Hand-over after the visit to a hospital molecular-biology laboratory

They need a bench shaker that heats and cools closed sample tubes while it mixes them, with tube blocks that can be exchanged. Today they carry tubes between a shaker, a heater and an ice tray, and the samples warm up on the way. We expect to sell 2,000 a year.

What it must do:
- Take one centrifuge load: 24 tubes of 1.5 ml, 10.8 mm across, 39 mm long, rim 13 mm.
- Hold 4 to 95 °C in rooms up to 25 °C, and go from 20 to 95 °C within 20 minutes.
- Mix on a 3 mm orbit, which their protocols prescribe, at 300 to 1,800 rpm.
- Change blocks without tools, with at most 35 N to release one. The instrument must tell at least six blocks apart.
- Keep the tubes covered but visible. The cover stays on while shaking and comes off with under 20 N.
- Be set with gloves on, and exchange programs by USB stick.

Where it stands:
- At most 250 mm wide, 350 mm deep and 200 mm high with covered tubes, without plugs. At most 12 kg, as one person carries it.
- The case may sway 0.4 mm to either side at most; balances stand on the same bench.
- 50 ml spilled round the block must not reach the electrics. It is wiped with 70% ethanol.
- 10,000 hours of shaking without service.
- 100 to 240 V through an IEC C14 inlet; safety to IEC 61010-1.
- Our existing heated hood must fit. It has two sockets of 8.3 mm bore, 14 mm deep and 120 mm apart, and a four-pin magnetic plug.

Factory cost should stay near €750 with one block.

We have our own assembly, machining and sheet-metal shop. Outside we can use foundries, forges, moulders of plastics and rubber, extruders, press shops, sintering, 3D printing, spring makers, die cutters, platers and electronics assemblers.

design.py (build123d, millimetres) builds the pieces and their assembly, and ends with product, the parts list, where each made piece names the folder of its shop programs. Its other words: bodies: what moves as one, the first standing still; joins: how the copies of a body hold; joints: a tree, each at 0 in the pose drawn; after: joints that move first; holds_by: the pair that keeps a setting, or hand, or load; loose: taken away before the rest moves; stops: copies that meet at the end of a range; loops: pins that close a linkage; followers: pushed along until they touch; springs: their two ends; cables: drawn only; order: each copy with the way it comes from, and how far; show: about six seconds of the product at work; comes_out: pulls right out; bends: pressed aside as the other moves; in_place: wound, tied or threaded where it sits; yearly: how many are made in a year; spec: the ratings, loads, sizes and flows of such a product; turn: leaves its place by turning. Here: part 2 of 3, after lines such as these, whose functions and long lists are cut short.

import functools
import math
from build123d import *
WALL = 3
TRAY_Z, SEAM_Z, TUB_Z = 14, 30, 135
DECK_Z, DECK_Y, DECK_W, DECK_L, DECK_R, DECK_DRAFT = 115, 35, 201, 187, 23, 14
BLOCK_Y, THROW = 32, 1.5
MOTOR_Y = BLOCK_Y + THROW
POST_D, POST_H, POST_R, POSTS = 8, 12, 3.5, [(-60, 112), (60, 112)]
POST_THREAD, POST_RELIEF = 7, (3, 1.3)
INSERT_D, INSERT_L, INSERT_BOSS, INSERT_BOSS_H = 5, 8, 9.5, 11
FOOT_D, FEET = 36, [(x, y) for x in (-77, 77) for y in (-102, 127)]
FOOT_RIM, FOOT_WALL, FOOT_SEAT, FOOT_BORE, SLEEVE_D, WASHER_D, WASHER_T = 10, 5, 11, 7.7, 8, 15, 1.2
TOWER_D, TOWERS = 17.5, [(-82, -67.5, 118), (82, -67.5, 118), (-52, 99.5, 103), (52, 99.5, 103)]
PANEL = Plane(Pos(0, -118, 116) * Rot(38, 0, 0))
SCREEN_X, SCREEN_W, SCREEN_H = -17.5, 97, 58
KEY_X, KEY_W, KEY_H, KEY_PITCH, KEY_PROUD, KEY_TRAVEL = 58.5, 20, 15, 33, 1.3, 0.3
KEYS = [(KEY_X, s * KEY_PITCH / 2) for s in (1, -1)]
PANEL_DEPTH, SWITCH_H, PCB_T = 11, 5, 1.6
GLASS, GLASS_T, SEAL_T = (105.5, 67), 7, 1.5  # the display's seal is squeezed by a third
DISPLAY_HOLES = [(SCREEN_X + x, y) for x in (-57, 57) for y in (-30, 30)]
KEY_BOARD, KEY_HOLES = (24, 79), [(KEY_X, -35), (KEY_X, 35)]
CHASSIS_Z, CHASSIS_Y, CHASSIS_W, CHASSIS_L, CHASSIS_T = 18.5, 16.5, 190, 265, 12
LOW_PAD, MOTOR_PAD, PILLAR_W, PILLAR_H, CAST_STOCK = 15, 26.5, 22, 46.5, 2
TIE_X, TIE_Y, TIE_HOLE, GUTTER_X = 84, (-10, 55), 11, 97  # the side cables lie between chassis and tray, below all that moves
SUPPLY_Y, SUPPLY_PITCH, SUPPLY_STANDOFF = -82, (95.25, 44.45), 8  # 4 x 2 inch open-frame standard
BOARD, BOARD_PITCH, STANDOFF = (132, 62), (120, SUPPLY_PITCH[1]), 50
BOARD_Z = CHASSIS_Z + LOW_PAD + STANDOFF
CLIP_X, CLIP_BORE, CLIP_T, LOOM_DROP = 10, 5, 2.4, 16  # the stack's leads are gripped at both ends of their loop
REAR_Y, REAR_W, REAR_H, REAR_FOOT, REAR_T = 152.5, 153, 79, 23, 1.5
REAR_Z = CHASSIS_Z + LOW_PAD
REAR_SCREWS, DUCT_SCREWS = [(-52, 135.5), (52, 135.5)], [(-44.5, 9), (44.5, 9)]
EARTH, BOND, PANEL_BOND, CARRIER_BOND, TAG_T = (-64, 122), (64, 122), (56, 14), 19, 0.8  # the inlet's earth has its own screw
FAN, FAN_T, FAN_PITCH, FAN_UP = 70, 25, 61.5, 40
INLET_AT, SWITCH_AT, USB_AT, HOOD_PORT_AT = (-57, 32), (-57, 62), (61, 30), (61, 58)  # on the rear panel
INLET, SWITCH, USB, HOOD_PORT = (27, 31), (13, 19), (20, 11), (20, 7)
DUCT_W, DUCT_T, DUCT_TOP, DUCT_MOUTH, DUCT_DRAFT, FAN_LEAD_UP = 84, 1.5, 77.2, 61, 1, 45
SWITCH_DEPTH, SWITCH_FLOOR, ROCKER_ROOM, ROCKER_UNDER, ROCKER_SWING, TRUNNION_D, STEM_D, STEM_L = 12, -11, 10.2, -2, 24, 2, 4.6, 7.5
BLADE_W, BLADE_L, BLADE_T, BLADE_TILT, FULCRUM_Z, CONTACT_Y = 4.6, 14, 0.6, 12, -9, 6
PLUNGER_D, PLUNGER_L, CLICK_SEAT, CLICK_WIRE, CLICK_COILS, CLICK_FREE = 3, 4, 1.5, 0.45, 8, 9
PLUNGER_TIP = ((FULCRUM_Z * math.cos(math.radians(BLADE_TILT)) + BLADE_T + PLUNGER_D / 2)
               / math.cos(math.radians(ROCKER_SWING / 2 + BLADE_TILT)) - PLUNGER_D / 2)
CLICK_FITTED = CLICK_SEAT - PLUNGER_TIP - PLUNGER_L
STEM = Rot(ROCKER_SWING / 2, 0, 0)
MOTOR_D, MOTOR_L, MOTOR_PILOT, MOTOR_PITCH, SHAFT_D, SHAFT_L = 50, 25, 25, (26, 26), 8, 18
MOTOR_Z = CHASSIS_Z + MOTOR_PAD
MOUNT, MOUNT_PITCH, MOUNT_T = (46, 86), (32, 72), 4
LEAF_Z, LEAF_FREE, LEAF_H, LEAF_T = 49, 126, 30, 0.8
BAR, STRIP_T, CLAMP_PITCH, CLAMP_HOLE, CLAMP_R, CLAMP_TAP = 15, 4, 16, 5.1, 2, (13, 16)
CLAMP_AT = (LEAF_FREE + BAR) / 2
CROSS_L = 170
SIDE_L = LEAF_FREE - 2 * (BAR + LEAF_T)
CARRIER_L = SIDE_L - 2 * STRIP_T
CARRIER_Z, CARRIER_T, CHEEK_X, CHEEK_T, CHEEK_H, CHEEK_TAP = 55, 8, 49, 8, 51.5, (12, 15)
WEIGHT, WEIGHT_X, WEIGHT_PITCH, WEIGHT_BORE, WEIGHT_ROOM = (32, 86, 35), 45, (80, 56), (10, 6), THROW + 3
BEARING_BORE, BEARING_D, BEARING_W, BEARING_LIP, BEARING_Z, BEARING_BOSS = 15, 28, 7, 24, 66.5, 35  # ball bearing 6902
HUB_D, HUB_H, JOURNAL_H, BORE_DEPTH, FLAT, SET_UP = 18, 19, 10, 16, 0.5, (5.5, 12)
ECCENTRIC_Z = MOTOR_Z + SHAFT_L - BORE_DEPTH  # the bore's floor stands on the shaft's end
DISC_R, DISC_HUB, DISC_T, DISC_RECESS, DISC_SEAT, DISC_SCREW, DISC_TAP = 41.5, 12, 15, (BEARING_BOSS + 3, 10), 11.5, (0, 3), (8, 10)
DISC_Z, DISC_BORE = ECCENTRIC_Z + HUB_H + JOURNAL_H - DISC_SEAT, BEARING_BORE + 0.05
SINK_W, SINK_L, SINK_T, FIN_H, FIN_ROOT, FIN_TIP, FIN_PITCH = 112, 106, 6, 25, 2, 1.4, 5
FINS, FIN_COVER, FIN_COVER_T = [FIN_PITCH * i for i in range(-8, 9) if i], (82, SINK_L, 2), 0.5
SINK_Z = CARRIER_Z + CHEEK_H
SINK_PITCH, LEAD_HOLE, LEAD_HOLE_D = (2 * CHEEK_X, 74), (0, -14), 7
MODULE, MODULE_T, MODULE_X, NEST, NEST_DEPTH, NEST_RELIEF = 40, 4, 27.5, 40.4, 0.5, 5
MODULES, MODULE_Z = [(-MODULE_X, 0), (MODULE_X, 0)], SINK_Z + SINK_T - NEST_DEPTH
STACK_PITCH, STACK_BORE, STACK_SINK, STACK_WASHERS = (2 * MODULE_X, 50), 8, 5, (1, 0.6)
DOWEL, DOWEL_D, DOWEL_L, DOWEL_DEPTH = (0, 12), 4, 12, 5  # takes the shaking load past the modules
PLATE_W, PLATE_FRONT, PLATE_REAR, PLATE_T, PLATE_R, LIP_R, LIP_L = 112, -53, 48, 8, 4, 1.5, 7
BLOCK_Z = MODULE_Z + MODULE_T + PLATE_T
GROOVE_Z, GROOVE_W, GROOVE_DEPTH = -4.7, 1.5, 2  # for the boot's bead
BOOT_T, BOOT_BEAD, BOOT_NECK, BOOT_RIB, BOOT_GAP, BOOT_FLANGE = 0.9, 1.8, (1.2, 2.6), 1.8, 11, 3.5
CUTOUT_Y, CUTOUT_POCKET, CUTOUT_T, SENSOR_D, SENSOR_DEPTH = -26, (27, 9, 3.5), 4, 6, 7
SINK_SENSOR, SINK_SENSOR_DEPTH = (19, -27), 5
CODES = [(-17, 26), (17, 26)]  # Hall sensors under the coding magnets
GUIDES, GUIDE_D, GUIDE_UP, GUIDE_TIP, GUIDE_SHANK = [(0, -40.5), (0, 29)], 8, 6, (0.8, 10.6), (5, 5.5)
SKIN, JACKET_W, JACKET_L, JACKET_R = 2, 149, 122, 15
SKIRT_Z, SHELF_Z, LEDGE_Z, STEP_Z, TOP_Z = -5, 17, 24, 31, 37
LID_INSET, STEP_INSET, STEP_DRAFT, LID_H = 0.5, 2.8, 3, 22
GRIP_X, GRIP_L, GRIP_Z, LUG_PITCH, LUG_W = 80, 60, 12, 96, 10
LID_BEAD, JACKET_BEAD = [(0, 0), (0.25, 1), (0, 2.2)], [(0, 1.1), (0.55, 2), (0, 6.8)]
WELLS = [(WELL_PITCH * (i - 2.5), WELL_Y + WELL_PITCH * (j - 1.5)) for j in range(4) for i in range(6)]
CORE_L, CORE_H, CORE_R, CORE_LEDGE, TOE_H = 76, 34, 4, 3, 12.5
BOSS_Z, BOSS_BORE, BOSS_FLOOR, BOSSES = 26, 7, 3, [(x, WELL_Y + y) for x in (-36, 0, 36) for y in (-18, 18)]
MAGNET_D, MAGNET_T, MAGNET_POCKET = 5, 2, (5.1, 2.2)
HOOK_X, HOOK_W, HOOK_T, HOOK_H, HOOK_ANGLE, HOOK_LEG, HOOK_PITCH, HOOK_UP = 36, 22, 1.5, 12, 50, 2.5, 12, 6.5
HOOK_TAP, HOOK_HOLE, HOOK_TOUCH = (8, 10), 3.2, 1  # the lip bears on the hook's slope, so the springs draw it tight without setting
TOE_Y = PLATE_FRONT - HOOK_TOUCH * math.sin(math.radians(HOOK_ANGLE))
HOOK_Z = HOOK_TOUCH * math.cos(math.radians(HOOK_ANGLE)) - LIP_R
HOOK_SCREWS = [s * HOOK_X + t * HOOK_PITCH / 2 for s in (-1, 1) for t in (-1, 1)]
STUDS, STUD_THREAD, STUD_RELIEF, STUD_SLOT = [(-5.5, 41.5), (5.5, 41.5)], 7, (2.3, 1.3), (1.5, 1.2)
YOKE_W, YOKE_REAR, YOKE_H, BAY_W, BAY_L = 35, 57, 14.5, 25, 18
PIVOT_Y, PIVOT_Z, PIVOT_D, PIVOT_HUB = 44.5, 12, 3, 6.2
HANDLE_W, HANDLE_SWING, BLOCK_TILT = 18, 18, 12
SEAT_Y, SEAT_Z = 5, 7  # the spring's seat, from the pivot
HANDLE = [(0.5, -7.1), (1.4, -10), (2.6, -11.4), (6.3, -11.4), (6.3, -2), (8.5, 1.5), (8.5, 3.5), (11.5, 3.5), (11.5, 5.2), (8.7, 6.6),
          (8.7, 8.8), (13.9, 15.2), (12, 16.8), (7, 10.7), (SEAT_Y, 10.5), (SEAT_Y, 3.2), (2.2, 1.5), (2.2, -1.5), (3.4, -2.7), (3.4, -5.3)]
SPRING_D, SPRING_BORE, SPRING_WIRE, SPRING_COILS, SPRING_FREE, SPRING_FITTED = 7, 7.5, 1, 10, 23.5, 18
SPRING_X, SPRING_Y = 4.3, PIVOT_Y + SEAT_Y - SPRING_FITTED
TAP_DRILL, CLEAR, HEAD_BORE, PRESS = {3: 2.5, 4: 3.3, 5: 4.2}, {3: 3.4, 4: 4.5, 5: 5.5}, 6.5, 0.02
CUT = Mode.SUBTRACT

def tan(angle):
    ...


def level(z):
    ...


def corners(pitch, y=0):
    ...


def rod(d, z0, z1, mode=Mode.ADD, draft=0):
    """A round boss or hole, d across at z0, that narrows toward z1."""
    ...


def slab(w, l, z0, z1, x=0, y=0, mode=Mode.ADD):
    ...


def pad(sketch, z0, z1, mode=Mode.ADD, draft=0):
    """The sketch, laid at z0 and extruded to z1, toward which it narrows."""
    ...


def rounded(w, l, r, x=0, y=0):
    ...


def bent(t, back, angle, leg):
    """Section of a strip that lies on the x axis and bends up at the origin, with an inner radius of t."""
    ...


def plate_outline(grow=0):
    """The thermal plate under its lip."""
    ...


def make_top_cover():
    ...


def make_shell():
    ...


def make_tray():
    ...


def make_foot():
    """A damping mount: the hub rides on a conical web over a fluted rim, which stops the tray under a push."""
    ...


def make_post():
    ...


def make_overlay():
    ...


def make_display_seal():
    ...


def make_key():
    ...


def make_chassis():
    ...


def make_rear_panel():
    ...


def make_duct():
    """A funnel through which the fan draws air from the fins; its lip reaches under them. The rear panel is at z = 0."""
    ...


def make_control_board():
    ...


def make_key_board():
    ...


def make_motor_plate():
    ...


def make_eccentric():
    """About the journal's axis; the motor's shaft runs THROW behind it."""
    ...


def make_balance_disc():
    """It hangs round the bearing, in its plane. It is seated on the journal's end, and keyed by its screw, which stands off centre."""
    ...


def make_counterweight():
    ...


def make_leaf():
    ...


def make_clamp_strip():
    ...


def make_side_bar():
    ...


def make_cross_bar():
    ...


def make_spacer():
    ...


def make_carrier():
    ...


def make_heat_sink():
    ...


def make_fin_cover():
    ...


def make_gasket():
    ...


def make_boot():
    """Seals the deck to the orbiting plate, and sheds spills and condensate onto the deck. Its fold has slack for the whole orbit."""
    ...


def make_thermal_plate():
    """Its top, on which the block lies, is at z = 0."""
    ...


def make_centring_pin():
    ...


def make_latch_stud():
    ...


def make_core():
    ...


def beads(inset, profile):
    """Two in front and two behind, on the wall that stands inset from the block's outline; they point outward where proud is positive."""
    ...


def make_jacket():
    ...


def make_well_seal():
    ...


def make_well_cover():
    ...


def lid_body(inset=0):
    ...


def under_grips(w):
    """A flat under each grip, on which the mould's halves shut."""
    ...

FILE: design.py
def make_lid():
    side, front = JACKET_W / 2 - LID_INSET, JACKET_L / 2 - LID_INSET
    with BuildPart() as p:
        add(lid_body())
        add(under_grips(2 * side + 0.6))
        pad(rounded(2 * GRIP_X, GRIP_L, 4), GRIP_Z, GRIP_Z + SKIN, draft=STEP_DRAFT)
        with GridLocations(LUG_PITCH, 0, 2, 1):
            pad(rounded(LUG_W, 2 * front + 1.6, 0.6), 0, 2.5, draft=STEP_DRAFT)
        rod(7, LID_H, LID_H + 0.3, draft=45)  # sprue pad
        add(lid_body(SKIN), mode=CUT)
        add(beads(LID_INSET + SKIN, [(-proud, z) for proud, z in LID_BEAD]))
        with GridLocations(JACKET_W - 2 * STEP_INSET + 1, 0, 2, 1):
            pad(rounded(1.2, LUG_W, 0.3), 9, 0, draft=0.5)  # lugs that take up the side play
    return p.part


def make_handle():
    """About its pivot, which runs along z; x points to the rear and y up."""
    with BuildPart() as p:
        with BuildSketch() as s:
            Polygon(*HANDLE, align=None)
            fillet(s.vertices().sort_by(Axis.Y)[-2:], 1)
        extrude(amount=HANDLE_W / 2, taper=0.6)
        rod(PIVOT_HUB, 0, BAY_W / 2 - 0.3, draft=1)
        with Locations(Plane.YZ), Locations((SEAT_Z, SPRING_X)):
            rod(4.6, SEAT_Y + 1, SEAT_Y - 1.5, draft=10)  # spigot for the spring
        rod(PIVOT_D + 0.4, BAY_W / 2, 0, CUT, draft=0.55)
        mirror(about=Plane.XY)
    return p.part


def make_hook():
    """About the axis of its bend."""
    with BuildPart() as p:
        with BuildSketch(Plane.YZ), Locations(Pos(-2 * HOOK_T, 0) * Rot(0, 0, -90)):
            add(bent(HOOK_T, HOOK_H, HOOK_ANGLE, HOOK_LEG))
        extrude(amount=HOOK_W / 2, both=True)
        with Locations(Plane.XZ), Locations((0, HOOK_UP - HOOK_Z)), GridLocations(HOOK_PITCH, 0, 2, 1):
            Hole(HOOK_HOLE / 2)
    return p.part


def ring(bore, d, z0, z1):
    with BuildPart() as p:
        rod(d, z0, z1)
        if bore:
            rod(bore, z0, z1, CUT)
    return p.part


def make_latch_spring():
    return ring(SPRING_D - 2 * SPRING_WIRE, SPRING_D, 0, SPRING_FITTED)


# ---------------------------------------------------------------- bought parts
def brick(w, l, h):
    with BuildPart() as p:
        slab(w, l, 0, h)
    return p.part


def make_cap_screw(d, length):
    head, key = {3: (5.5, 2.5), 5: (8.5, 4)}[d]
    with BuildPart() as p:
        rod(d, -length, 0)
        rod(head, 0, d)
        with BuildSketch(level(d)):
            RegularPolygon(key / 2, 6, major_radius=False)
        extrude(amount=-0.55 * d, mode=CUT)
    return p.part


def make_pan_screw(d, length):
    head, high = {2.2: (4.2, 1.8), 2.9: (5.5, 2.4), 3: (5.6, 2.4), 4: (8, 3.1), 4.8: (9.1, 4), 5: (9.5, 3.7)}[d]
    with BuildPart() as p:
        rod(d, -length, 0)
        rod(head, 0, high)
        fillet(p.edges().sort_by(Axis.Z)[-1], high / 2)
        with PolarLocations(0, 2, angular_range=180):
            slab(head / 2, d / 5, high / 2, high, mode=CUT)
    return p.part


def make_countersunk_screw(length):
    with BuildPart() as p:
        rod(4, -length, 0)
        rod(8.96, 0, -2.48, draft=45)
        with BuildSketch():
            RegularPolygon(1.25, 6, major_radius=False)
        extrude(amount=-1.8, mode=CUT)
    return p.part


def make_set_screw(length):
    with BuildPart() as p:
        rod(4, -length, 0)
        chamfer(p.edges().sort_by(Axis.Z)[0], 0.45)
        with BuildSketch():
            RegularPolygon(1, 6, major_radius=False)
        extrude(amount=-2.3, mode=CUT)
    return p.part


def make_grooved_pin(d, length):
    with BuildPart() as p:
        rod(d + PRESS, 0, length)
        chamfer(p.edges().filter_by(GeomType.CIRCLE), 0.3)
    return p.part


def make_standoff(height):
    with BuildPart() as p:
        with BuildSketch():
            RegularPolygon(2.75, 6, major_radius=False)
        extrude(amount=height)
        rod(3, -6, 0)
        rod(3, max(height - 8, 2), height, CUT)
    return p.part


def make_motor():
    with BuildPart() as p:
        rod(MOTOR_D, -MOTOR_L, 0)
        rod(MOTOR_PILOT, 0, 1.5)
        rod(SHAFT_D + 0.05, -12, 1.5, CUT)
        with Locations(corners(MOTOR_PITCH)):
            rod(3, -6, 0, CUT)
    return p.part


def make_motor_shaft():
    with BuildPart() as p:
        rod(SHAFT_D - 0.01, -12, SHAFT_L)
        slab(SHAFT_D, 2 * FLAT, 3, SHAFT_L, y=-SHAFT_D / 2, mode=CUT)
    return p.part


def make_fan():
    with BuildPart() as p:
        pad(rounded(FAN, FAN, 4), 0, FAN_T)
        rod(FAN - 3, 0, FAN_T, CUT)
        rod(30, 0, FAN_T)
        with PolarLocations(0, 2, 45, 180):
            slab(FAN, 3, FAN_T - 3, FAN_T)
        with Locations(level(11)), PolarLocations(22.5, 7):
            Box(19, 1, 18, rotation=(35, 0, 0))
        with Locations(corners((FAN_PITCH, FAN_PITCH))):
            Hole(1.9)
    return p.part


def make_supply():
    with BuildPart() as p:
        slab(101.6, 50.8, 0, PCB_T)
        slab(80, 48, PCB_T, 27)
        with GridLocations(92, 0, 2, 1):
            slab(8, 22, PCB_T, 12)  # mains and output headers
        with Locations(corners(SUPPLY_PITCH)):
            Hole(CLEAR[3] / 2)
    return p.part


def make_display():
    with BuildPart() as p:
        slab(121, 74, -PANEL_DEPTH - PCB_T, -PANEL_DEPTH)
        slab(*GLASS, -PANEL_DEPTH, GLASS_T - PANEL_DEPTH)
        slab(40, 6, -PANEL_DEPTH - 5, -PANEL_DEPTH, y=30)  # host and USB headers
        with Locations((-SCREEN_X, 0)), Locations(DISPLAY_HOLES):
            Hole(1.35)
    return p.part


def snap_in(size, depth):
    """A panel part: flange on z = 0, body below, two barbs behind the sheet."""
    slab(size[0] + 3, size[1] + 3, 0, 2)
    slab(*size, -depth, 0)
    pad(rounded(6, size[1] + 1.3, 1), -REAR_T - 0.1, -REAR_T - 4, draft=10)


def make_inlet():
    """IEC 60320 C14, with its fuse drawer."""
    with BuildPart() as p:
        snap_in(INLET, 19)
        pad(rounded(24, 16.5, 3, y=5), -15, 2, CUT)
        slab(22, 8, 2, 3, y=-10)
        for x, y, tip in ((-7, 3, -3), (7, 3, -3), (0, 7, 0)):
            slab(2, 4, -25, tip, x, y)
    return p.part


def make_mains_switch():
    with BuildPart() as p:
        snap_in(SWITCH, SWITCH_DEPTH)
        slab(ROCKER_ROOM, 17.4, ROCKER_UNDER, 2, mode=CUT)
        with Locations(Rot(-ROCKER_SWING, 0, 0)):  # the two floors are the rocker's stops
            slab(ROCKER_ROOM, 15, ROCKER_UNDER, 2, mode=CUT)
        slab(BLADE_W + 0.4, BLADE_L + 0.4, SWITCH_FLOOR, 0, mode=CUT)
        with Locations(Plane.YZ):
            rod(TRUNNION_D + 0.1, -6, 6, CUT)
        with GridLocations(0, 7, 1, 2):
            slab(4.8, 0.8, -18, -SWITCH_DEPTH)
        with BuildSketch(Plane.YZ):  # fixed contact, fulcrum and rest; the first two are the tabs' inner ends
            for y in (-CONTACT_Y, 0, CONTACT_Y):
                Polygon((y - 1, SWITCH_FLOOR), (y + 1, SWITCH_FLOOR), (y, FULCRUM_Z - abs(y) * tan(BLADE_TILT)), align=None)
        extrude(amount=BLADE_W / 2, both=True)
    return p.part


def make_rocker():
    with BuildPart() as p:
        with BuildSketch(Plane.YZ):
            Polygon((-7, ROCKER_UNDER), (7, ROCKER_UNDER), (7, 5.5), (0, 3), (-7, 2.5), align=None)
        extrude(amount=5.05, both=True)
        with Locations(Plane.YZ):
            rod(TRUNNION_D, -5.9, 5.9)
        with Locations(STEM):
            rod(STEM_D, -STEM_L, 0)
            rod(PLUNGER_D + 0.1, -STEM_L, CLICK_SEAT, CUT)
    return p.part


def make_rocker_plunger():
    with BuildPart() as p:
        with Locations((0, 0, PLUNGER_D / 2)):
            Sphere(PLUNGER_D / 2)
        rod(PLUNGER_D, PLUNGER_D / 2, PLUNGER_L)
    return p.part


def make_rocker_spring():
    return ring(PLUNGER_D - 2 * CLICK_WIRE, PLUNGER_D, 0, CLICK_FITTED)


def make_contact_blade():
    return brick(BLADE_W, BLADE_L, BLADE_T)


def make_usb_port():
    with BuildPart() as p:
        snap_in(USB, 20)
        slab(12.5, 5.1, -8, 2, mode=CUT)  # USB A
        slab(11, 1.8, -8, 1, y=1.1)
    return p.part


def make_hood_port():
    with BuildPart() as p:
        snap_in(HOOD_PORT, 10)
        with GridLocations(2.5, 0, 4, 1):
            rod(1.5, 1, 2, CUT)
    return p.part


def make_earth_tag():
    with BuildPart() as p:
        rod(8, 0, TAG_T)
        slab(12, 4, 0, TAG_T, x=-6)
        Hole(2.15)
    return p.part


def make_earth_nut():
    with BuildPart() as p:
        with BuildSketch():
            RegularPolygon(3.5, 6, major_radius=False)
        extrude(amount=3.2)
        Hole(2)
    return p.part


def make_cable_tie():
    """From its hole's axis, round the chassis' edge and the cables beside it."""
    near, far = TIE_HOLE / 2 - 0.7, GUTTER_X - TIE_X + 2
    with BuildPart() as p:
        slab(far - near + 2, 2.5, -1, CHASSIS_T + 1, (near + far) / 2)
        slab(4, 4.5, 4, 8.5, near - 2)
        slab(far - near, 2.5, 0, CHASSIS_T, (near + far) / 2, mode=CUT)
    return p.part


def make_boot_tie():
    """Drawn tight round the boot's neck, it keeps the bead in its groove."""
    inside = BOOT_NECK[0] - 0.15
    with BuildPart() as p:
        pad(plate_outline(inside + 1), -1.25, 1.25)
        slab(3, 4.5, -2.25, 2.25, PLATE_W / 2 + BOOT_RIB + 1.5)
        pad(plate_outline(inside), -3, 3, CUT)
    return p.part


def make_cable_clip():
    with BuildPart() as p:
        slab(CLIP_X + 4.5, 9.5, 0, CLIP_T, (4.5 - CLIP_X) / 2)
        Hole(1.7)
        with Locations(Plane.XZ), Locations((-CLIP_X, (CLIP_BORE + CLIP_T) / 2)):
            rod(CLIP_BORE + CLIP_T, -4.75, 4.75)
            rod(CLIP_BORE, -4.75, 4.75, CUT)
    return p.part


def make_lead_bush():
    with BuildPart() as p:
        rod(LEAD_HOLE_D, -SINK_T - 1, 0)
        rod(LEAD_HOLE_D + 2, 0, 0.8)
        Hole(3)
    return p.part


def make_key_switch():
    with BuildPart() as p:
        slab(6, 6, 0, 3.5)
        rod(3.6, 1.5 - KEY_TRAVEL, 3.5, CUT)
    return p.part


# ---------------------------------------------------------------- places
DOWN, FORWARD, REARWARD = Rot(180, 0, 0), Rot(90, 0, 0), Rot(-90, 0, 0)
ON_PANEL = PANEL.location
ON_BLOCK = Pos(0, BLOCK_Y, BLOCK_Z)
ON_SINK = Pos(0, BLOCK_Y, SINK_Z + SINK_T)
ON_FRAME = Pos(0, BLOCK_Y, LEAF_Z)
ON_MOTOR = Pos(0, MOTOR_Y, MOTOR_Z)
ON_BOARD = Pos(0, SUPPLY_Y, BOARD_Z)
ON_PADS = Pos(0, SUPPLY_Y, CHASSIS_Z + LOW_PAD)
ON_SUPPLY = ON_PADS * Pos(0, 0, SUPPLY_STANDOFF)
ON_CARRIER = Pos(0, BLOCK_Y, CARRIER_Z)
PIVOT = ON_BLOCK * Pos(0, PIVOT_Y, PIVOT_Z) * Plane.YZ.location
LIP = ON_BLOCK * Pos(0, PLATE_FRONT + LIP_R, -LIP_R)
# Each leaf's seat: x along the leaf, z outward
OUTER_SEATS = [ON_FRAME * Plane((s * CROSS_L / 2, 0, 0), (0, 1, 0), (s, 0, 0)).location for s in (-1, 1)]
INNER_SEATS = [ON_FRAME * Plane((0, s * SIDE_L / 2, 0), (1, 0, 0), (0, s, 0)).location for s in (-1, 1)]
CLAMPS = [seat * Pos(s * CLAMP_AT, 0, LEAF_T) for s in (1, -1) for seat in OUTER_SEATS] + [INNER_SEATS[1] * Pos(-CLAMP_AT, 0, LEAF_T)]
CARRIER_CLAMPS = [seat * Pos(CLAMP_AT, 0, LEAF_T) for seat in INNER_SEATS]


def on_rear(x, up):
    return Plane((x, REAR_Y, REAR_Z + up), (-1, 0, 0), (0, 1, 0)).location


ON_SWITCH = on_rear(*SWITCH_AT)
ON_PLUNGER = ON_SWITCH * STEM * Pos(0, 0, PLUNGER_TIP)
ON_FULCRUM = ON_SWITCH * Pos(0, 0, FULCRUM_Z) * Rot(-BLADE_TILT, 0, 0)
ON_CLIP = ON_BOARD * Pos(*corners(BOARD_PITCH)[3], PCB_T)
TAGS = [Pos(*EARTH, REAR_Z), Pos(*BOND, REAR_Z) * Rot(0, 0, 198), Pos(*BOND, REAR_Z + TAG_T) * Rot(0, 0, 160),
        on_rear(*PANEL_BOND) * Pos(0, 0, -REAR_T) * DOWN, Pos(CHEEK_X, BLOCK_Y + CARRIER_L / 2, CARRIER_Z + CARRIER_BOND) * REARWARD * Rot(0, 0, 180)]


def screw_pairs(seats, z):
    return [seat * Pos(0, s * CLAMP_PITCH / 2, z) for seat in seats for s in (-1, 1)]


def spread(base, points, z=0, turn=Rot()):
    return [base * Pos(x, y, z) * turn for x, y in points]


if __name__ == "__main__":
    assembly = Compound(children=[
        Pos(0, 0, CHASSIS_Z) * make_chassis(),  # Chassis-1
        Pos() * make_tray(),  # Base tray-1
        Pos() * make_shell(),  # Housing shell-1
        Pos() * make_top_cover(),  # Housing top-1
        *spread(Pos(), FEET) * make_foot(),  # Foot
        *spread(Pos(), FEET) * ring(5.3, SLEEVE_D, FOOT_SEAT, TRAY_Z),  # Foot sleeve
        *spread(Pos(), FEET, FOOT_SEAT - WASHER_T) * ring(5.3, WASHER_D, 0, WASHER_T),  # Foot washer
        *spread(Pos(), FEET, FOOT_SEAT - WASHER_T, DOWN) * make_pan_screw(5, 20),  # Foot screw
        *[*(Pos(at) * DOWN for at in TOWERS), *spread(Pos(), POSTS, DECK_Z)] * ring(4, INSERT_D, -INSERT_L, 0),  # Insert
        *[Pos(x, y, z - WALL) * DOWN for x, y, z in TOWERS] * make_pan_screw(4, 10),  # Case screw
        *spread(Pos(), POSTS, DECK_Z) * make_post(),  # Post
        ON_BLOCK * make_boot(),  # Deck boot-1
        ON_BLOCK * Pos(0, 0, GROOVE_Z) * make_boot_tie(),  # Boot tie-1
        ON_PANEL * make_overlay(),  # Overlay-1
        ON_PANEL * Pos(SCREEN_X, 0, -WALL - SEAL_T) * make_display_seal(),  # Display seal-1
        ON_PANEL * Pos(SCREEN_X, 0) * make_display(),  # Display-1
        *spread(ON_PANEL, KEYS) * make_key(),  # Key
        ON_PANEL * Pos(KEY_X, 0, -PANEL_DEPTH - PCB_T) * make_key_board(),  # Key board-1
        *spread(ON_PANEL, KEYS, -PANEL_DEPTH) * make_key_switch(),  # Key switch
        *spread(ON_PANEL, KEYS, -PANEL_DEPTH) * ring(0, 3.5, 1.5, SWITCH_H),  # Key switch plunger
        *spread(ON_PANEL, DISPLAY_HOLES + KEY_HOLES, -PANEL_DEPTH - PCB_T, DOWN) * make_pan_screw(2.2, 9.5),  # Panel screw
        ON_SUPPLY * make_supply(),  # Power supply-1
        *spread(ON_SUPPLY, corners(SUPPLY_PITCH), PCB_T) * make_pan_screw(3, 6),  # Supply screw
        *spread(ON_PADS, corners(SUPPLY_PITCH)) * make_standoff(SUPPLY_STANDOFF),  # Supply standoff
        *spread(ON_PADS, corners(BOARD_PITCH)) * make_standoff(STANDOFF),  # Standoff
        ON_BOARD * make_control_board(),  # Control board-1
        ON_CLIP * make_cable_clip(),  # Cable clip-1
        *[*spread(ON_BOARD, corners(BOARD_PITCH)[:3], PCB_T), ON_CLIP * Pos(0, 0, CLIP_T)] * make_pan_screw(3, 8),  # Board screw
        Pos(0, REAR_Y, REAR_Z) * make_rear_panel(),  # Rear panel-1
        *spread(Pos(), REAR_SCREWS, REAR_Z + REAR_T) * make_pan_screw(4, 8),  # Rear screw
        Pos(0, REAR_Y - REAR_T, REAR_Z) * FORWARD * make_duct(),  # Duct-1
        *[on_rear(*at) for at in DUCT_SCREWS] * make_pan_screw(2.9, 9.5),  # Duct screw
        on_rear(0, FAN_UP) * Pos(0, 0, -REAR_T) * DOWN * make_fan(),  # Fan-1
        *spread(on_rear(0, FAN_UP), corners((FAN_PITCH, FAN_PITCH))) * make_pan_screw(4.8, 13),  # Fan screw
        on_rear(*INLET_AT) * make_inlet(),  # Mains inlet-1
        ON_SWITCH * make_mains_switch(),  # Mains switch-1
        ON_SWITCH * make_rocker(),  # Mains rocker-1
        ON_PLUNGER * make_rocker_plunger(),  # Rocker plunger-1
        ON_PLUNGER * Pos(0, 0, PLUNGER_L) * make_rocker_spring(),  # Rocker spring-1
        ON_FULCRUM * make_contact_blade(),  # Contact blade-1
        on_rear(*USB_AT) * make_usb_port(),  # USB port-1
        on_rear(*HOOD_PORT_AT) * make_hood_port(),  # Hood port-1
        *TAGS * make_earth_tag(),  # Earth tag
        *[on_rear(*PANEL_BOND), *(tag * Pos(0, 0, TAG_T) for tag in TAGS[::2])] * make_pan_screw(4, 8),  # Earth screw
        TAGS[3] * Pos(0, 0, TAG_T) * make_earth_nut(),  # Earth nut-1
        *[Pos(0, y, CHASSIS_Z) * Rot(0, 0, turn) * Pos(TIE_X, 0) for turn in (0, 180) for y in TIE_Y] * make_cable_tie(),  # Cable tie
        ON_MOTOR * make_motor(),  # Motor-1
        ON_MOTOR * make_motor_shaft(),  # Motor shaft-1
        ON_MOTOR * make_motor_plate(),  # Motor plate-1
        *spread(ON_MOTOR, corners(MOTOR_PITCH), MOUNT_T) * make_pan_screw(3, 8),  # Motor screw
        *spread(ON_MOTOR, corners(MOUNT_PITCH), MOUNT_T) * make_pan_screw(4, 12),  # Mount screw
        Pos(0, BLOCK_Y, ECCENTRIC_Z) * make_eccentric(),  # Eccentric-1
        *[Pos(0, MOTOR_Y - SHAFT_D / 2 + FLAT - 6, ECCENTRIC_Z + z) * FORWARD for z in SET_UP] * make_set_screw(6),  # Set screw
        Pos(0, BLOCK_Y, DISC_Z) * make_balance_disc(),  # Balance disc-1
        Pos(0, BLOCK_Y, DISC_Z + DISC_T) * Pos(DISC_SCREW) * make_countersunk_screw(10),  # Disc screw-1
        Pos(0, BLOCK_Y, BEARING_Z) * ring(BEARING_BORE, 19.2, 0, BEARING_W),  # Bearing inner ring-1
        Pos(0, BLOCK_Y, BEARING_Z) * ring(19.3, BEARING_D, 0, BEARING_W),  # Bearing outer ring-1
        ON_CARRIER * make_carrier(),  # Carrier-1
        *[ON_CARRIER * Rot(0, 0, turn) * Pos(WEIGHT_X, 0, -WEIGHT[2] / 2) for turn in (0, 180)] * make_counterweight(),  # Counterweight
        *spread(ON_CARRIER, corners(WEIGHT_PITCH), WEIGHT_BORE[1] - WEIGHT[2], DOWN) * make_cap_screw(5, 40),  # Weight screw
        ON_FRAME * Pos(0, -CLAMP_AT) * make_cross_bar(),  # Cross bar-1
        ON_FRAME * Pos(-CLAMP_AT, 0) * Rot(0, 0, 90) * make_side_bar(),  # Side bar-1
        ON_FRAME * Pos(-CLAMP_AT, BAR - CLAMP_AT) * make_spacer(),  # Spacer-1
        *(OUTER_SEATS + INNER_SEATS) * make_leaf(),  # Leaf
        *(CLAMPS + CARRIER_CLAMPS + [seat * Pos(CLAMP_AT, 0, -STRIP_T) for seat in INNER_SEATS]) * make_clamp_strip(),  # Clamp strip
        *screw_pairs(CLAMPS, STRIP_T) * make_cap_screw(5, 16),  # Leaf screw
        *screw_pairs(CARRIER_CLAMPS, STRIP_T) * make_cap_screw(5, 20),  # Carrier screw
        *screw_pairs([INNER_SEATS[0] * Pos(-CLAMP_AT, 0, LEAF_T)], 2 * BAR) * make_cap_screw(5, 40),  # Frame screw
        Pos(0, BLOCK_Y, SINK_Z) * make_heat_sink(),  # Heat sink-1
        *spread(ON_SINK, corners(SINK_PITCH)) * make_countersunk_screw(16),  # Sink screw
        Pos(0, BLOCK_Y, SINK_Z - FIN_H - FIN_COVER_T) * make_fin_cover(),  # Fin cover-1
        ON_BLOCK * Pos(*DOWEL, DOWEL_DEPTH - 1 - PLATE_T - DOWEL_L) * ring(0, DOWEL_D, 0, DOWEL_L),  # Stack dowel-1
        ON_SINK * Pos(LEAD_HOLE) * make_lead_bush(),  # Lead bush-1
        ON_SINK * Pos(0, -SINK_L / 2, -LOOM_DROP) * FORWARD * ring(5, 8, -12, 3),  # Lead sleeve-1
        ON_SINK * make_gasket(),  # Gasket-1
        *spread(ON_SINK, MODULES, -NEST_DEPTH) * brick(MODULE, MODULE, MODULE_T),  # Peltier module
        ON_BLOCK * make_thermal_plate(),  # Thermal plate-1
        *spread(ON_BLOCK, corners(STACK_PITCH), -STACK_SINK) * ring(3.6, 7.5, 0, STACK_WASHERS[0]),  # Stack washer
        *spread(ON_BLOCK, corners(STACK_PITCH), STACK_WASHERS[0] - STACK_SINK) * ring(3.2, 7, 0, STACK_WASHERS[1]),  # Conical washer
        *spread(ON_BLOCK, corners(STACK_PITCH), sum(STACK_WASHERS) - STACK_SINK) * make_cap_screw(3, 14),  # Stack screw
        *[ON_BLOCK * Pos(0, 0, -PLATE_T), ON_SINK * Pos(*SINK_SENSOR, -SINK_SENSOR_DEPTH)] * ring(0, SENSOR_D - 0.1, 0, SENSOR_DEPTH),  # Temperature sensor
        ON_BLOCK * Pos(0, CUTOUT_Y, -PLATE_T) * brick(20, 7.5, CUTOUT_T),  # Thermal cutout-1
        ON_SINK * Pos(0, -CUTOUT_Y, -CUTOUT_T) * brick(20, 7.5, CUTOUT_T),  # Sink cutout-1
        *spread(ON_BLOCK, CODES, SENSOR_DEPTH - PLATE_T, DOWN) * brick(4, 3, 1.5),  # Hall sensor
        *spread(ON_BLOCK, STUDS) * make_latch_stud(),  # Latch stud
        *spread(ON_BLOCK, GUIDES) * make_centring_pin(),  # Centring pin
        ON_BLOCK * make_core(),  # Block core-1
        *spread(ON_BLOCK, CODES, 0.2) * ring(0, MAGNET_D, 0, MAGNET_T),  # Coding magnet
        *spread(ON_BLOCK, [(x, TOE_Y + HOOK_T) for x in (-HOOK_X, HOOK_X)], HOOK_Z) * make_hook(),  # Hook
        *spread(ON_BLOCK, [(x, TOE_Y - HOOK_T) for x in HOOK_SCREWS], HOOK_UP, FORWARD) * make_pan_screw(3, 8),  # Hook screw
        PIVOT * make_handle(),  # Release handle-1
        PIVOT * Pos(0, 0, -YOKE_W / 2) * make_grooved_pin(PIVOT_D, YOKE_W),  # Handle pin-1
        *spread(ON_BLOCK, [(-SPRING_X, SPRING_Y), (SPRING_X, SPRING_Y)], PIVOT_Z + SEAT_Z, REARWARD) * make_latch_spring(),  # Latch spring
        ON_BLOCK * make_jacket(),  # Block jacket-1
        ON_BLOCK * Pos(0, 0, CORE_H) * make_well_seal(),  # Well seal-1
        ON_BLOCK * make_well_cover(),  # Block top-1
        *spread(ON_BLOCK, BOSSES, BOSS_Z - BOSS_FLOOR, DOWN) * make_pan_screw(2.9, 9.5),  # Block screw
        ON_BLOCK * Pos(0, 0, LEDGE_Z) * make_lid(),  # Lid-1
    ])


# ---------------------------------------------------------------- the product
X, Y, Z, LEFT, AHEAD, BELOW = [1, 0, 0], [0, 1, 0], [0, 0, 1], [-1, 0, 0], [0, -1, 0], [0, 0, -1]
OUTWARD, INWARD = list(PANEL.z_dir), list(-PANEL.z_dir)
UNHOOK = list(Vector(Z).rotate(Axis.X, HOOK_ANGLE + BLOCK_TILT))  # the tilted block leaves along its hooks' slope
# Headers of the control board
HEADERS = {"supply": (58, 0), "modules": (20, 25), "motor": (-3, 25), "hood": (-17.5, 25), "fan": (-28, 25), "sensors": (-44, 25),
           "display": (-45, -25), "keys": (-30, -25)}
FOUR_PINS = (-3.75, -1.25, 1.25, 3.75)

def made(folder, material, finish, **more):
    return {"folder": folder, "material": material, "finish": finish, **more}


def bought(name, finish, grams, **more):
    return {"bought": name, "finish": finish, "grams": grams, **more}


def copies(name, last, first=1):
    return [f"{name}-{i}" for i in range(first, last + 1)]


def put(names, way, travel=40):
    return {"put": [names] if isinstance(names, str) else names, "from": way, "travel": travel}


def group(name, first, *steps):
    return {"group": name, "steps": [{"put": first}, *steps]}


def point(place, x=0, y=0, z=0):
    return [round(v, 3) for v in (place * Pos(x, y, z)).position]


def header(name, x=0, y=0):
    u, v = HEADERS[name]
    return ["frame", point(ON_BOARD, u + x, v + y, PCB_T), BELOW]


def cable(d, colour, *through):
    return {"d": d, "finish": f"{colour} rubber", "through": list(through)}


def loom(x, z):
    """The stack's leads go down through the sink, forward through the sleeve between its fins, and in a free loop to the clip."""
    return [["carrier", point(ON_SINK, x, LEAD_HOLE[1] + z, -SINK_T / 2), BELOW], ["carrier", point(ON_SINK, x, 13 - SINK_L / 2, -LOOM_DROP - z), AHEAD],
            ["carrier", point(ON_SINK, x, -4 - SINK_L / 2, -LOOM_DROP - z), AHEAD],
            *[["frame", point(ON_CLIP, x - CLIP_X, y, (CLIP_BORE + CLIP_T) / 2 - z), AHEAD] for y in (5, -5)],
            ["frame", point(ON_CLIP, 4, x - 16, 18 - z), X]]


def gutter(side, z, out=0):
    return [["frame", [side * (GUTTER_X + out), y, CHASSIS_Z + z], AHEAD] for y in (TIE_Y[1] + 40, TIE_Y[0] - 50)]


def tag(number, sense=1, body="frame"):
    place = TAGS[number - 1]
    return [body, point(place, -10, 0, TAG_T), list(place.z_axis.direction * sense)]


def leaf_end(leaf, end):
    return point((OUTER_SEATS + INNER_SEATS)[leaf - 1], end * LEAF_FREE / 2, 0, LEAF_T / 2)


def flexure(leaf, end, on, moves):
    return {"name": moves, "type": "hinge", "on": on, "moves": moves, "at": leaf_end(leaf, end), "axis": Z, "flexes": f"Leaf-{leaf}", "range": [-2, 2]}


def act(name, joint, grip, at, by, curve):
    return {"act": name, "joint": joint, "from": curve[0][0], "to": curve[-1][0], "grip": grip, "at": at, "hold": "Base tray-1", "by": by,
            "curve": curve, "source": "worked"}


WHITE, ALLOY = "#eeecef plastic", "aluminium 6061-T6"
STAINLESS = {"material": "stainless steel 304", "finish": "stainless steel"}
MOTOR = "brushless DC motor 24 V 30 W 3500 rpm with driver and tacho, 50 x 25"
BEARING = "sealed ball bearing 6902-2RS C3, 15 x 28 x 7"
ROCKER = f"rocker switch 250 V 6 A, snap-in 19 x 13, 5 N; its spring: wire {CLICK_WIRE}, {CLICK_COILS} coils, free length {CLICK_FREE}, rate 3 N/mm"
TACTILE = "tactile switch 6 x 6 x 5, 2.5 N"
PLATE_UNDER = ON_BLOCK * Pos(0, 0, -PLATE_T)
LID_GRIP, FIRST_WELL = point(ON_BLOCK, GRIP_X - 3, 0, LEDGE_Z + GRIP_Z), point(ON_BLOCK, *WELLS[0], TOP_Z)

product = {
    "name": "Cooling thermo shaker with quick-change block",
    "yearly": 2000,
    "pieces": {
        "Housing top": made("housing_top", "PC-ABS V0", WHITE),
        "Housing shell": made("housing_shell", "PC-ABS V0", WHITE),
        "Base tray": made("base_tray", "PC-ABS V0", "#73717f plastic"),
        "Foot": made("foot", "rubber PU", "black rubber"),  # damping grade, 45 Shore A
        "Post": made("post", "stainless steel 303", "stainless steel",
                     threads=[{"male": True, "d": 4, "pitch": 0.7, "from": [0, 0, -POST_RELIEF[1]], "to": [0, 0, -POST_THREAD]}]),
        "Overlay": made("overlay", "PET", "#34536a plastic"),
        "Display seal": made("display_seal", "foam", "black foam"),
        "Key": made("key", "silicone", "#668baa plastic"),  # 70 Shore A
        "Deck boot": made("deck_boot", "rubber EPDM", "grey rubber"),  # 40 Shore A
        "Lid": made("lid", "PC", "clear #2f7fe0"),
        "Block jacket": made("block_jacket", "PBT-GF30", WHITE),
        "Block top": made("block_top", "PBT-GF30", "#cfced3 plastic"),
        "Well seal": made("well_seal", "foam", "black foam"),  # closed-cell silicone
        "Block core": made("block_core", ALLOY, "black anodised aluminium"),
        "Release handle": made("release_handle", "PA6-GF30", "#6c7078 plastic"),
        "Latch spring": made("latch_spring", "stainless steel 304", "stainless steel"),  # hard-drawn spring wire
        "Hook": made("hook", "stainless steel 304", "stainless steel"),
        "Latch stud": made("latch_stud", "stainless steel 303", "stainless steel",
                           threads=[{"male": True, "d": 3, "pitch": 0.5, "from": [0, 0, -STUD_RELIEF[1]], "to": [0, 0, -STUD_THREAD]}]),
        "Centring pin": made("centring_pin", "stainless steel 303", "stainless steel"),
        "Thermal plate": made("thermal_plate", ALLOY, "aluminium",
                              threads=[{"male": False, "d": 3, "pitch": 0.5, "from": [x, y, 0], "to": [x, y, -PLATE_T]} for x, y in STUDS]),
        "Gasket": made("gasket", "foam", "black foam"),  # closed-cell silicone
        "Heat sink": made("heat_sink", "aluminium 6063-T6", "aluminium"),
        "Fin cover": made("fin_cover", "PC", "black plastic"),
        "Counterweight": made("counterweight", "mild steel S235", "zinc steel"),
        "Carrier": made("carrier", "aluminium 6063-T6", "aluminium"),
        "Cross bar": made("cross_bar", ALLOY, "aluminium"),
        "Side bar": made("side_bar", ALLOY, "aluminium"),
        "Spacer": made("spacer", ALLOY, "aluminium"),
        "Leaf": made("leaf", "stainless spring steel 301", "stainless steel", flexible=True),
        "Clamp strip": made("clamp_strip", "mild steel S235", "zinc steel"),
        "Eccentric": made("eccentric", "free-cutting steel 11SMnPb30", "blackened steel"),
        "Balance disc": made("balance_disc", "mild steel S235", "zinc steel"),
        "Motor plate": made("motor_plate", "mild steel S235", "zinc steel"),
        "Chassis": made("chassis", "cast iron", "dark grey paint"),
        "Rear panel": made("rear_panel", "galvanised steel DX51D", "zinc steel"),
        "Duct": made("duct", "PC-ABS V0", "black plastic"),
        "Control board": made("control_board", "FR4", "green plastic"),
        "Key board": made("key_board", "FR4", "green plastic"),
        "Display": bought("capacitive touch display module 4.3 inch 5 V 1.5 W, serial, with USB host and battery-backed clock", "#1d2b33 plastic", 110),
        "Key switch": bought(TACTILE, "black plastic", 0.2),
        "Key switch plunger": bought(TACTILE, "black plastic", 0.1),
        "Power supply": bought("switching power supply 100-240 V to 24 V 200 W in forced air, open frame 4 x 2 inch", "aluminium", 200),
        "Mains inlet": bought("IEC C14 inlet 250 V with fuse 5 x 20 T2.5 A, snap-in", "black plastic", 18),
        "Mains switch": bought(ROCKER, "black plastic", 4),
        "Mains rocker": bought(ROCKER, "black plastic", 1),
        "Rocker plunger": bought(ROCKER, "white plastic", 0.03, material="PA6"),
        "Rocker spring": bought(ROCKER, "steel", 0.1, material="spring steel"),
        "Contact blade": bought(ROCKER, "silver", 0.3, material="brass"),
        "USB port": bought("USB A panel socket with lead, snap-in", "black plastic", 8),
        "Hood port": bought("magnetic panel socket 4-pin with lead, snap-in", "black plastic", 5),
        "Earth tag": bought("earth ring terminal M4", "brass", 0.45, material="brass"),
        "Fan": bought("fan 70 x 70 x 25, 24 V 8 W", "black plastic", 75),
        "Motor": bought(MOTOR, "black paint", 220,
                        threads=[{"male": False, "d": 3, "pitch": 0.5, "from": [x, y, 0], "to": [x, y, -6]} for x, y in corners(MOTOR_PITCH)]),
        "Motor shaft": bought(MOTOR, "steel", 11),
        "Peltier module": bought("Peltier module 40 x 40 x 4, 12 V 66 W, sealed, to 150 C", "white ceramic", 24),
        "Temperature sensor": bought("NTC temperature sensor 10k, potted, 6 x 7", "brass", 1),
        "Thermal cutout": bought("bimetal thermal cut-out 120 C 10 A, 20 x 7.5 x 4", "white plastic", 2),
        "Sink cutout": bought("bimetal thermal cut-out 80 C 10 A, 20 x 7.5 x 4", "white plastic", 2),
        "Bearing inner ring": bought(BEARING, "steel", 5),
        "Bearing outer ring": bought(BEARING, "steel", 11),
        "Lead bush": bought("nylon cable bush, push-in grommet 7 x 6 x 7", "black plastic", 0.1),
        "Lead sleeve": bought("silicone cable sleeve 8 x 5 x 15", "white rubber", 0.5, material="silicone"),
        "Cable clip": bought("nylon P-clip for a 5 mm cable, M3", "white plastic", 0.6),
        "Cable tie": bought("nylon cable tie 2.5 x 100", "white plastic", 0.2),
        "Boot tie": bought("heat-stabilised nylon cable tie 2.5 x 450, to 125 C", "black plastic", 1.3),
        "Stack screw": {"bought": "ISO4762 M3x14", **STAINLESS},  # stainless, to leak little heat past the modules
        "Stack washer": bought("bonded sealing washer M3, 3.6 x 7.5 x 1, steel with an FKM lip", "stainless steel", 0.2),
        "Conical washer": bought("conical spring washer DIN 6796 M3", "stainless steel", 0.15),
        "Stack dowel": {"bought": "ISO2338 4x12", **STAINLESS},
        "Handle pin": {"bought": "grooved pin ISO 8745 3 x 35", **STAINLESS},
        "Hook screw": {"bought": "ISO7045 M3x8", **STAINLESS},
        "Block screw": {"bought": "TAPPING 2.9x9.5", **STAINLESS},
        "Foot sleeve": bought("steel spacer sleeve 8 x 5.3 x 3", "zinc steel", 0.7),
        "Foot washer": bought("large washer ISO 7093 M5", "zinc steel", 1.5),
        "Hall sensor": bought("linear Hall sensor 5 V, flat TO-92", "black plastic", 0.1),
        **{name: bought(f"hex standoff M3 x {height}, male-female", "brass", height / 5, material="brass",
                        threads=[{"male": True, "d": 3, "pitch": 0.5, "from": [0, 0, 0], "to": [0, 0, -6]},
                                 {"male": False, "d": 3, "pitch": 0.5, "from": [0, 0, height], "to": [0, 0, max(height - 8, 2)]}])
           for name, height in (("Standoff", STANDOFF), ("Supply standoff", SUPPLY_STANDOFF))},
        **{name: {"bought": standard} for standard, names in {
            "INSERT M4x8": ["Insert"], "ISO10642 M4x10": ["Disc screw"], "ISO10642 M4x16": ["Sink screw"], "ISO7045 M3x6": ["Supply screw"],
            "MAGNET 5x2": ["Coding magnet"],  # of a grade for 150 C
            "ISO4026 M4x6": ["Set screw"], "ISO4032 M4": ["Earth nut"], "ISO4762 M5x16": ["Leaf screw"], "ISO4762 M5x20": ["Carrier screw"],
            "ISO4762 M5x40": ["Frame screw", "Weight screw"], "ISO7045 M3x8": ["Board screw", "Motor screw"], "ISO7045 M5x20": ["Foot screw"],
            "ISO7045 M4x8": ["Rear screw", "Earth screw"], "ISO7045 M4x10": ["Case screw"],
            "ISO7045 M4x12": ["Mount screw"], "TAPPING 2.9x9.5": ["Duct screw"], "TAPPING 2.2x9.5": ["Panel screw"],
            "TAPPING 4.8x13": ["Fan screw"]}.items() for name in names},
    },
    "bodies": {
        "frame": ["Chassis-1"],
        "rotor": ["Motor shaft-1", "Eccentric-1", "Balance disc-1", "Disc screw-1", "Bearing inner ring-1", *copies("Set screw", 2)],
        "carrier": ["Carrier-1", "Bearing outer ring-1", *copies("Clamp strip", 9, 6), *copies("Carrier screw", 4), "Heat sink-1",
                    *copies("Sink screw", 4), "Lead bush-1", "Gasket-1", *copies("Peltier module", 2), "Thermal plate-1", *copies("Stack screw", 4),
                    *copies("Stack washer", 4), *copies("Temperature sensor", 2), "Thermal cutout-1", *copies("Hall sensor", 2), *copies("Latch stud", 2),
                    *copies("Centring pin", 2), "Lead sleeve-1", "Earth tag-5", "Earth screw-4", *copies("Counterweight", 2), *copies("Weight screw", 4),
                    "Fin cover-1", "Sink cutout-1", "Stack dowel-1", "Boot tie-1", *copies("Conical washer", 4)],
        "swing frame": ["Cross bar-1", "Side bar-1", "Spacer-1", *copies("Frame screw", 2), *copies("Clamp strip", 5, 3), *copies("Leaf screw", 10, 5)],
        **{f"leaf {i}": [f"Leaf-{i}"] for i in (1, 2, 3, 4)},
        "block": ["Block core-1", "Block jacket-1", "Block top-1", "Well seal-1", *copies("Block screw", 6), *copies("Hook", 2), *copies("Hook screw", 4),
                  *copies("Coding magnet", 2), "Handle pin-1", *copies("Latch spring", 2)],
        "handle": ["Release handle-1"],
        "lid": ["Lid-1"],
        "short key": ["Key-1", "Key switch plunger-1"],  # each key only bears on its plunger, and its rim stays in its seat
        "run key": ["Key-2", "Key switch plunger-2"],
        "rocker": ["Mains rocker-1", "Rocker spring-1"],
        "plunger": ["Rocker plunger-1"],
        "blade": ["Contact blade-1"],
    },
    "joins": [  # machine screws and studs also take thread locker, earth tags are serrated, and the modules lie in thermal paste
        ["Housing top-1", "Housing shell-1", "glue"], ["Overlay-1", "Housing top-1", "glue"], ["Display seal-1", "Housing top-1", "glue"],
        *[[name, "Heat sink-1", "glue"] for name in ("Gasket-1", "Fin cover-1", "Sink cutout-1", "Temperature sensor-2")],
        ["Deck boot-1", "Housing top-1", "glue"],
        ["Lead sleeve-1", "Heat sink-1", "glue"],  # silicone adhesive
        *[[name, "Housing top-1", "press"] for name in copies("Insert", 6)],  # knurled and melted in
        *[[name, "Key board-1", "solder"] for name in copies("Key switch", 2)],
        *[[name, "Rear panel-1", "snap"] for name in ("Mains inlet-1", "Mains switch-1", "USB port-1", "Hood port-1")],
        ["Bearing outer ring-1", "Carrier-1", "press"],  # with retaining compound, which holds when the seat is warm
        ["Handle pin-1", "Block core-1", "press"], ["Stack dowel-1", "Heat sink-1", "press"],
        *[[name, "Thermal plate-1", "glue"] for name in ("Temperature sensor-1", "Thermal cutout-1", *copies("Hall sensor", 2))],  # potted
        ["Lead bush-1", "Heat sink-1", "press"],  # barbed, and sealed round its leads with silicone
        *[[name, "Thermal plate-1", "press"] for name in copies("Centring pin", 2)],
        *[[name, "Chassis-1", "tie"] for name in copies("Cable tie", 4)],
        *[[name, "Block core-1", "glue"] for name in copies("Coding magnet", 2)],
    ],
    "joints": [
        {"name": "motor", "type": "hinge", "on": "frame", "moves": "rotor", "at": point(ON_MOTOR), "axis": Z},
        {"name": "bearing", "type": "hinge", "on": "rotor", "moves": "carrier", "at": [0, BLOCK_Y, BEARING_Z + BEARING_W / 2], "axis": Z},
        flexure(1, 1, "frame", "leaf 1"), flexure(2, 1, "frame", "leaf 2"), flexure(1, -1, "leaf 1", "swing frame"),
        flexure(3, -1, "swing frame", "leaf 3"), flexure(4, -1, "swing frame", "leaf 4"),
        # Hooks, pins and the sprung handle hold the seated block; the hand holds it only once it is unlatched
        {"name": "block", "type": "turn-slide", "on": "carrier", "moves": "block", "at": point(LIP), "axis": UNHOOK, "about": X, "comes_out": True,
         "range": {"turn": [0, BLOCK_TILT], "slide": [0, 40]}, "after": {"handle": HANDLE_SWING, "block.turn": BLOCK_TILT}, "holds_by": "hand"},
        # Off the studs, the springs turn the handle 5 degrees further back, until its lug meets the core
        {"name": "handle", "type": "hinge", "on": "block", "moves": "handle", "at": point(PIVOT), "axis": X, "range": [0, HANDLE_SWING]},
        {"name": "lid", "type": "slide", "on": "block", "moves": "lid", "at": point(ON_BLOCK, z=LEDGE_Z), "axis": Z, "range": [0, 30],
         "loose": True, "holds_by": ["Lid-1", "Block jacket-1"]},
        *[{"name": name, "type": "slide", "on": "frame", "moves": name, "at": point(ON_PANEL, *at), "axis": INWARD, "range": [0, KEY_TRAVEL]}
          for name, at in zip(("short key", "run key"), KEYS)],
        {"name": "rocker", "type": "hinge", "on": "frame", "moves": "rocker", "at": point(ON_SWITCH), "axis": X, "range": [0, ROCKER_SWING]},
        {"name": "plunger", "type": "slide", "on": "rocker", "moves": "plunger", "at": point(ON_PLUNGER), "axis": list(ON_PLUNGER.z_axis.direction), "range": [0, 0.8]},
        {"name": "blade", "type": "hinge", "on": "frame", "moves": "blade", "at": point(ON_FULCRUM), "axis": LEFT, "range": [0, 2 * BLADE_TILT]},
    ],
    "followers": [{"joint": "plunger", "between": ["Rocker plunger-1", "Contact blade-1"], "toward": -1},
                  {"joint": "blade", "between": ["Contact blade-1", "Rocker plunger-1"], "toward": 1}],
    "loops": [{"between": ["leaf 2", "swing frame"], "at": leaf_end(2, -1), "axis": Z},
              {"between": ["leaf 3", "carrier"], "at": leaf_end(3, 1), "axis": Z},
              {"between": ["leaf 4", "carrier"], "at": leaf_end(4, 1), "axis": Z}],
    "stops": [{"joint": "handle", "at": 0, "between": ["Release handle-1", "Latch stud-1"]},
              {"joint": "handle", "at": HANDLE_SWING, "between": ["Release handle-1", "Block core-1"]},
              *[{"joint": "rocker", "at": at, "between": ["Mains rocker-1", "Mains switch-1"]} for at in (0, ROCKER_SWING)]],
    "bends": [["Deck boot-1", "Thermal plate-1"], ["Deck boot-1", "Boot tie-1"], *[[name, "Housing top-1"] for name in copies("Key", 2)]],
    "springs": [*[{"copy": name, "from": ["block", point(ON_BLOCK, x, SPRING_Y, PIVOT_Z + SEAT_Z)], "to": ["handle", point(PIVOT, SEAT_Y, SEAT_Z, x)]}
                  for name, x in zip(copies("Latch spring", 2), (-SPRING_X, SPRING_X))],
                {"copy": "Rocker spring-1", "from": ["plunger", point(ON_PLUNGER, z=PLUNGER_L)], "to": ["rocker", point(ON_SWITCH * STEM, z=CLICK_SEAT)]}],
    "cables": [  # drawn without plugs, the insulated flag receptacles on the mains tabs, braid and service slack; hood and USB leads have several cores
        cable(2, "brown", ["frame", point(on_rear(*INLET_AT), -7, 3, -25), AHEAD], ["frame", point(ON_SWITCH, 0, -3.5, -18), Y]),
        cable(2, "brown", ["frame", point(ON_SWITCH, 0, 3.5, -18), AHEAD], ["frame", [-97, 118, 58], BELOW], *gutter(-1, 8),
              ["frame", [-88, -87, 42], X], ["frame", point(ON_SUPPLY, -50, -5, 8), X]),
        cable(2, "blue", ["frame", point(on_rear(*INLET_AT), 7, 3, -25), AHEAD], ["frame", [-97, 115, 52], BELOW], *gutter(-1, 10),
              ["frame", [-88, -82, 44], X], ["frame", point(ON_SUPPLY, -50, 5, 8), X]),
        cable(2, "green", ["frame", point(on_rear(*INLET_AT), 0, 7, -25), AHEAD], tag(1, -1)),
        cable(2, "green", tag(4), tag(2, -1)),
        cable(2, "green", tag(5, body="carrier"), ["frame", [72, 108, 78], Y], tag(3, -1)),
        *[cable(2.4, colour, ["frame", point(ON_SUPPLY, 50, y, 8), X], ["frame", point(ON_BOARD, 76, y, 6), Z], header("supply", y=y))
          for colour, y in (("red", -2), ("black", 2))],
        *[cable(1.4, "grey", ["frame", point(ON_MOTOR, x, 0.3 - MOTOR_D / 2, -21), AHEAD], ["frame", [x, -38, 24], AHEAD], ["frame", [x, -50, 38], Z],
                ["frame", [x, -48, BOARD_Z + 4], Z], header("motor", 1.25 * x)) for x in range(-4, 5, 2)],
        *[cable(1.4, colour, ["frame", point(on_rear(FAN / 2, FAN_LEAD_UP + x), z=-3), X], ["frame", point(on_rear(DUCT_W / 2 + 4, FAN_LEAD_UP + x), z=-3), X],
                ["frame", [97 + x, 116, 60], BELOW], *gutter(1, 11, x / 2), ["frame", [95 + x, -80, 62], Z], ["frame", [60, -78 + x, 106], LEFT],
                header("fan", x)) for colour, x in (("red", -1.2), ("black", 1.2))],
        cable(3.5, "grey", ["frame", point(on_rear(*HOOD_PORT_AT), z=-10), AHEAD], ["frame", [97, 120, 60], BELOW], *gutter(1, 8),
              ["frame", [95, -84, 62], Z], ["frame", [60, -82, 106], LEFT], header("hood")),
        cable(3.5, "black", ["frame", point(on_rear(*USB_AT), z=-20), AHEAD], ["frame", [97, 124, 46], BELOW], *gutter(1, 4.5),
              ["frame", [95, -88, 62], Z], ["frame", [60, -86, 106], LEFT], ["frame", point(ON_PANEL, SCREEN_X + 10, 30, -PANEL_DEPTH - 5), OUTWARD]),
        *[cable(1.2, "grey", ["frame", point(ON_PANEL, SCREEN_X - 10 + x, 30, -PANEL_DEPTH - 5), INWARD], header("display", 0.8 * x)) for x in FOUR_PINS],
        *[cable(1.2, "grey", ["frame", point(ON_PANEL, KEY_X - x, 0, -PANEL_DEPTH - PCB_T), INWARD], header("keys", x)) for x in FOUR_PINS],
        cable(1.8, "red", ["carrier", point(PLATE_UNDER, -10, CUTOUT_Y), BELOW], *loom(-1, -1.3), header("modules", -2)),
        cable(1.8, "red", ["carrier", point(PLATE_UNDER, 10, CUTOUT_Y), BELOW], ["carrier", point(ON_SINK, MODULE_X - 10, -MODULE / 2, 2), Y]),
        *[cable(1.8, "red", ["carrier", point(ON_SINK, s * (MODULE_X - 14), MODULE / 2, 1.5), Y], ["carrier", point(ON_SINK, s * 9, -CUTOUT_Y), BELOW])
          for s in (-1, 1)],
        cable(1.8, "black", ["carrier", point(ON_SINK, MODULE / 2 - MODULE_X, -18, 2), X], *loom(1, -1.3), header("modules", 2)),
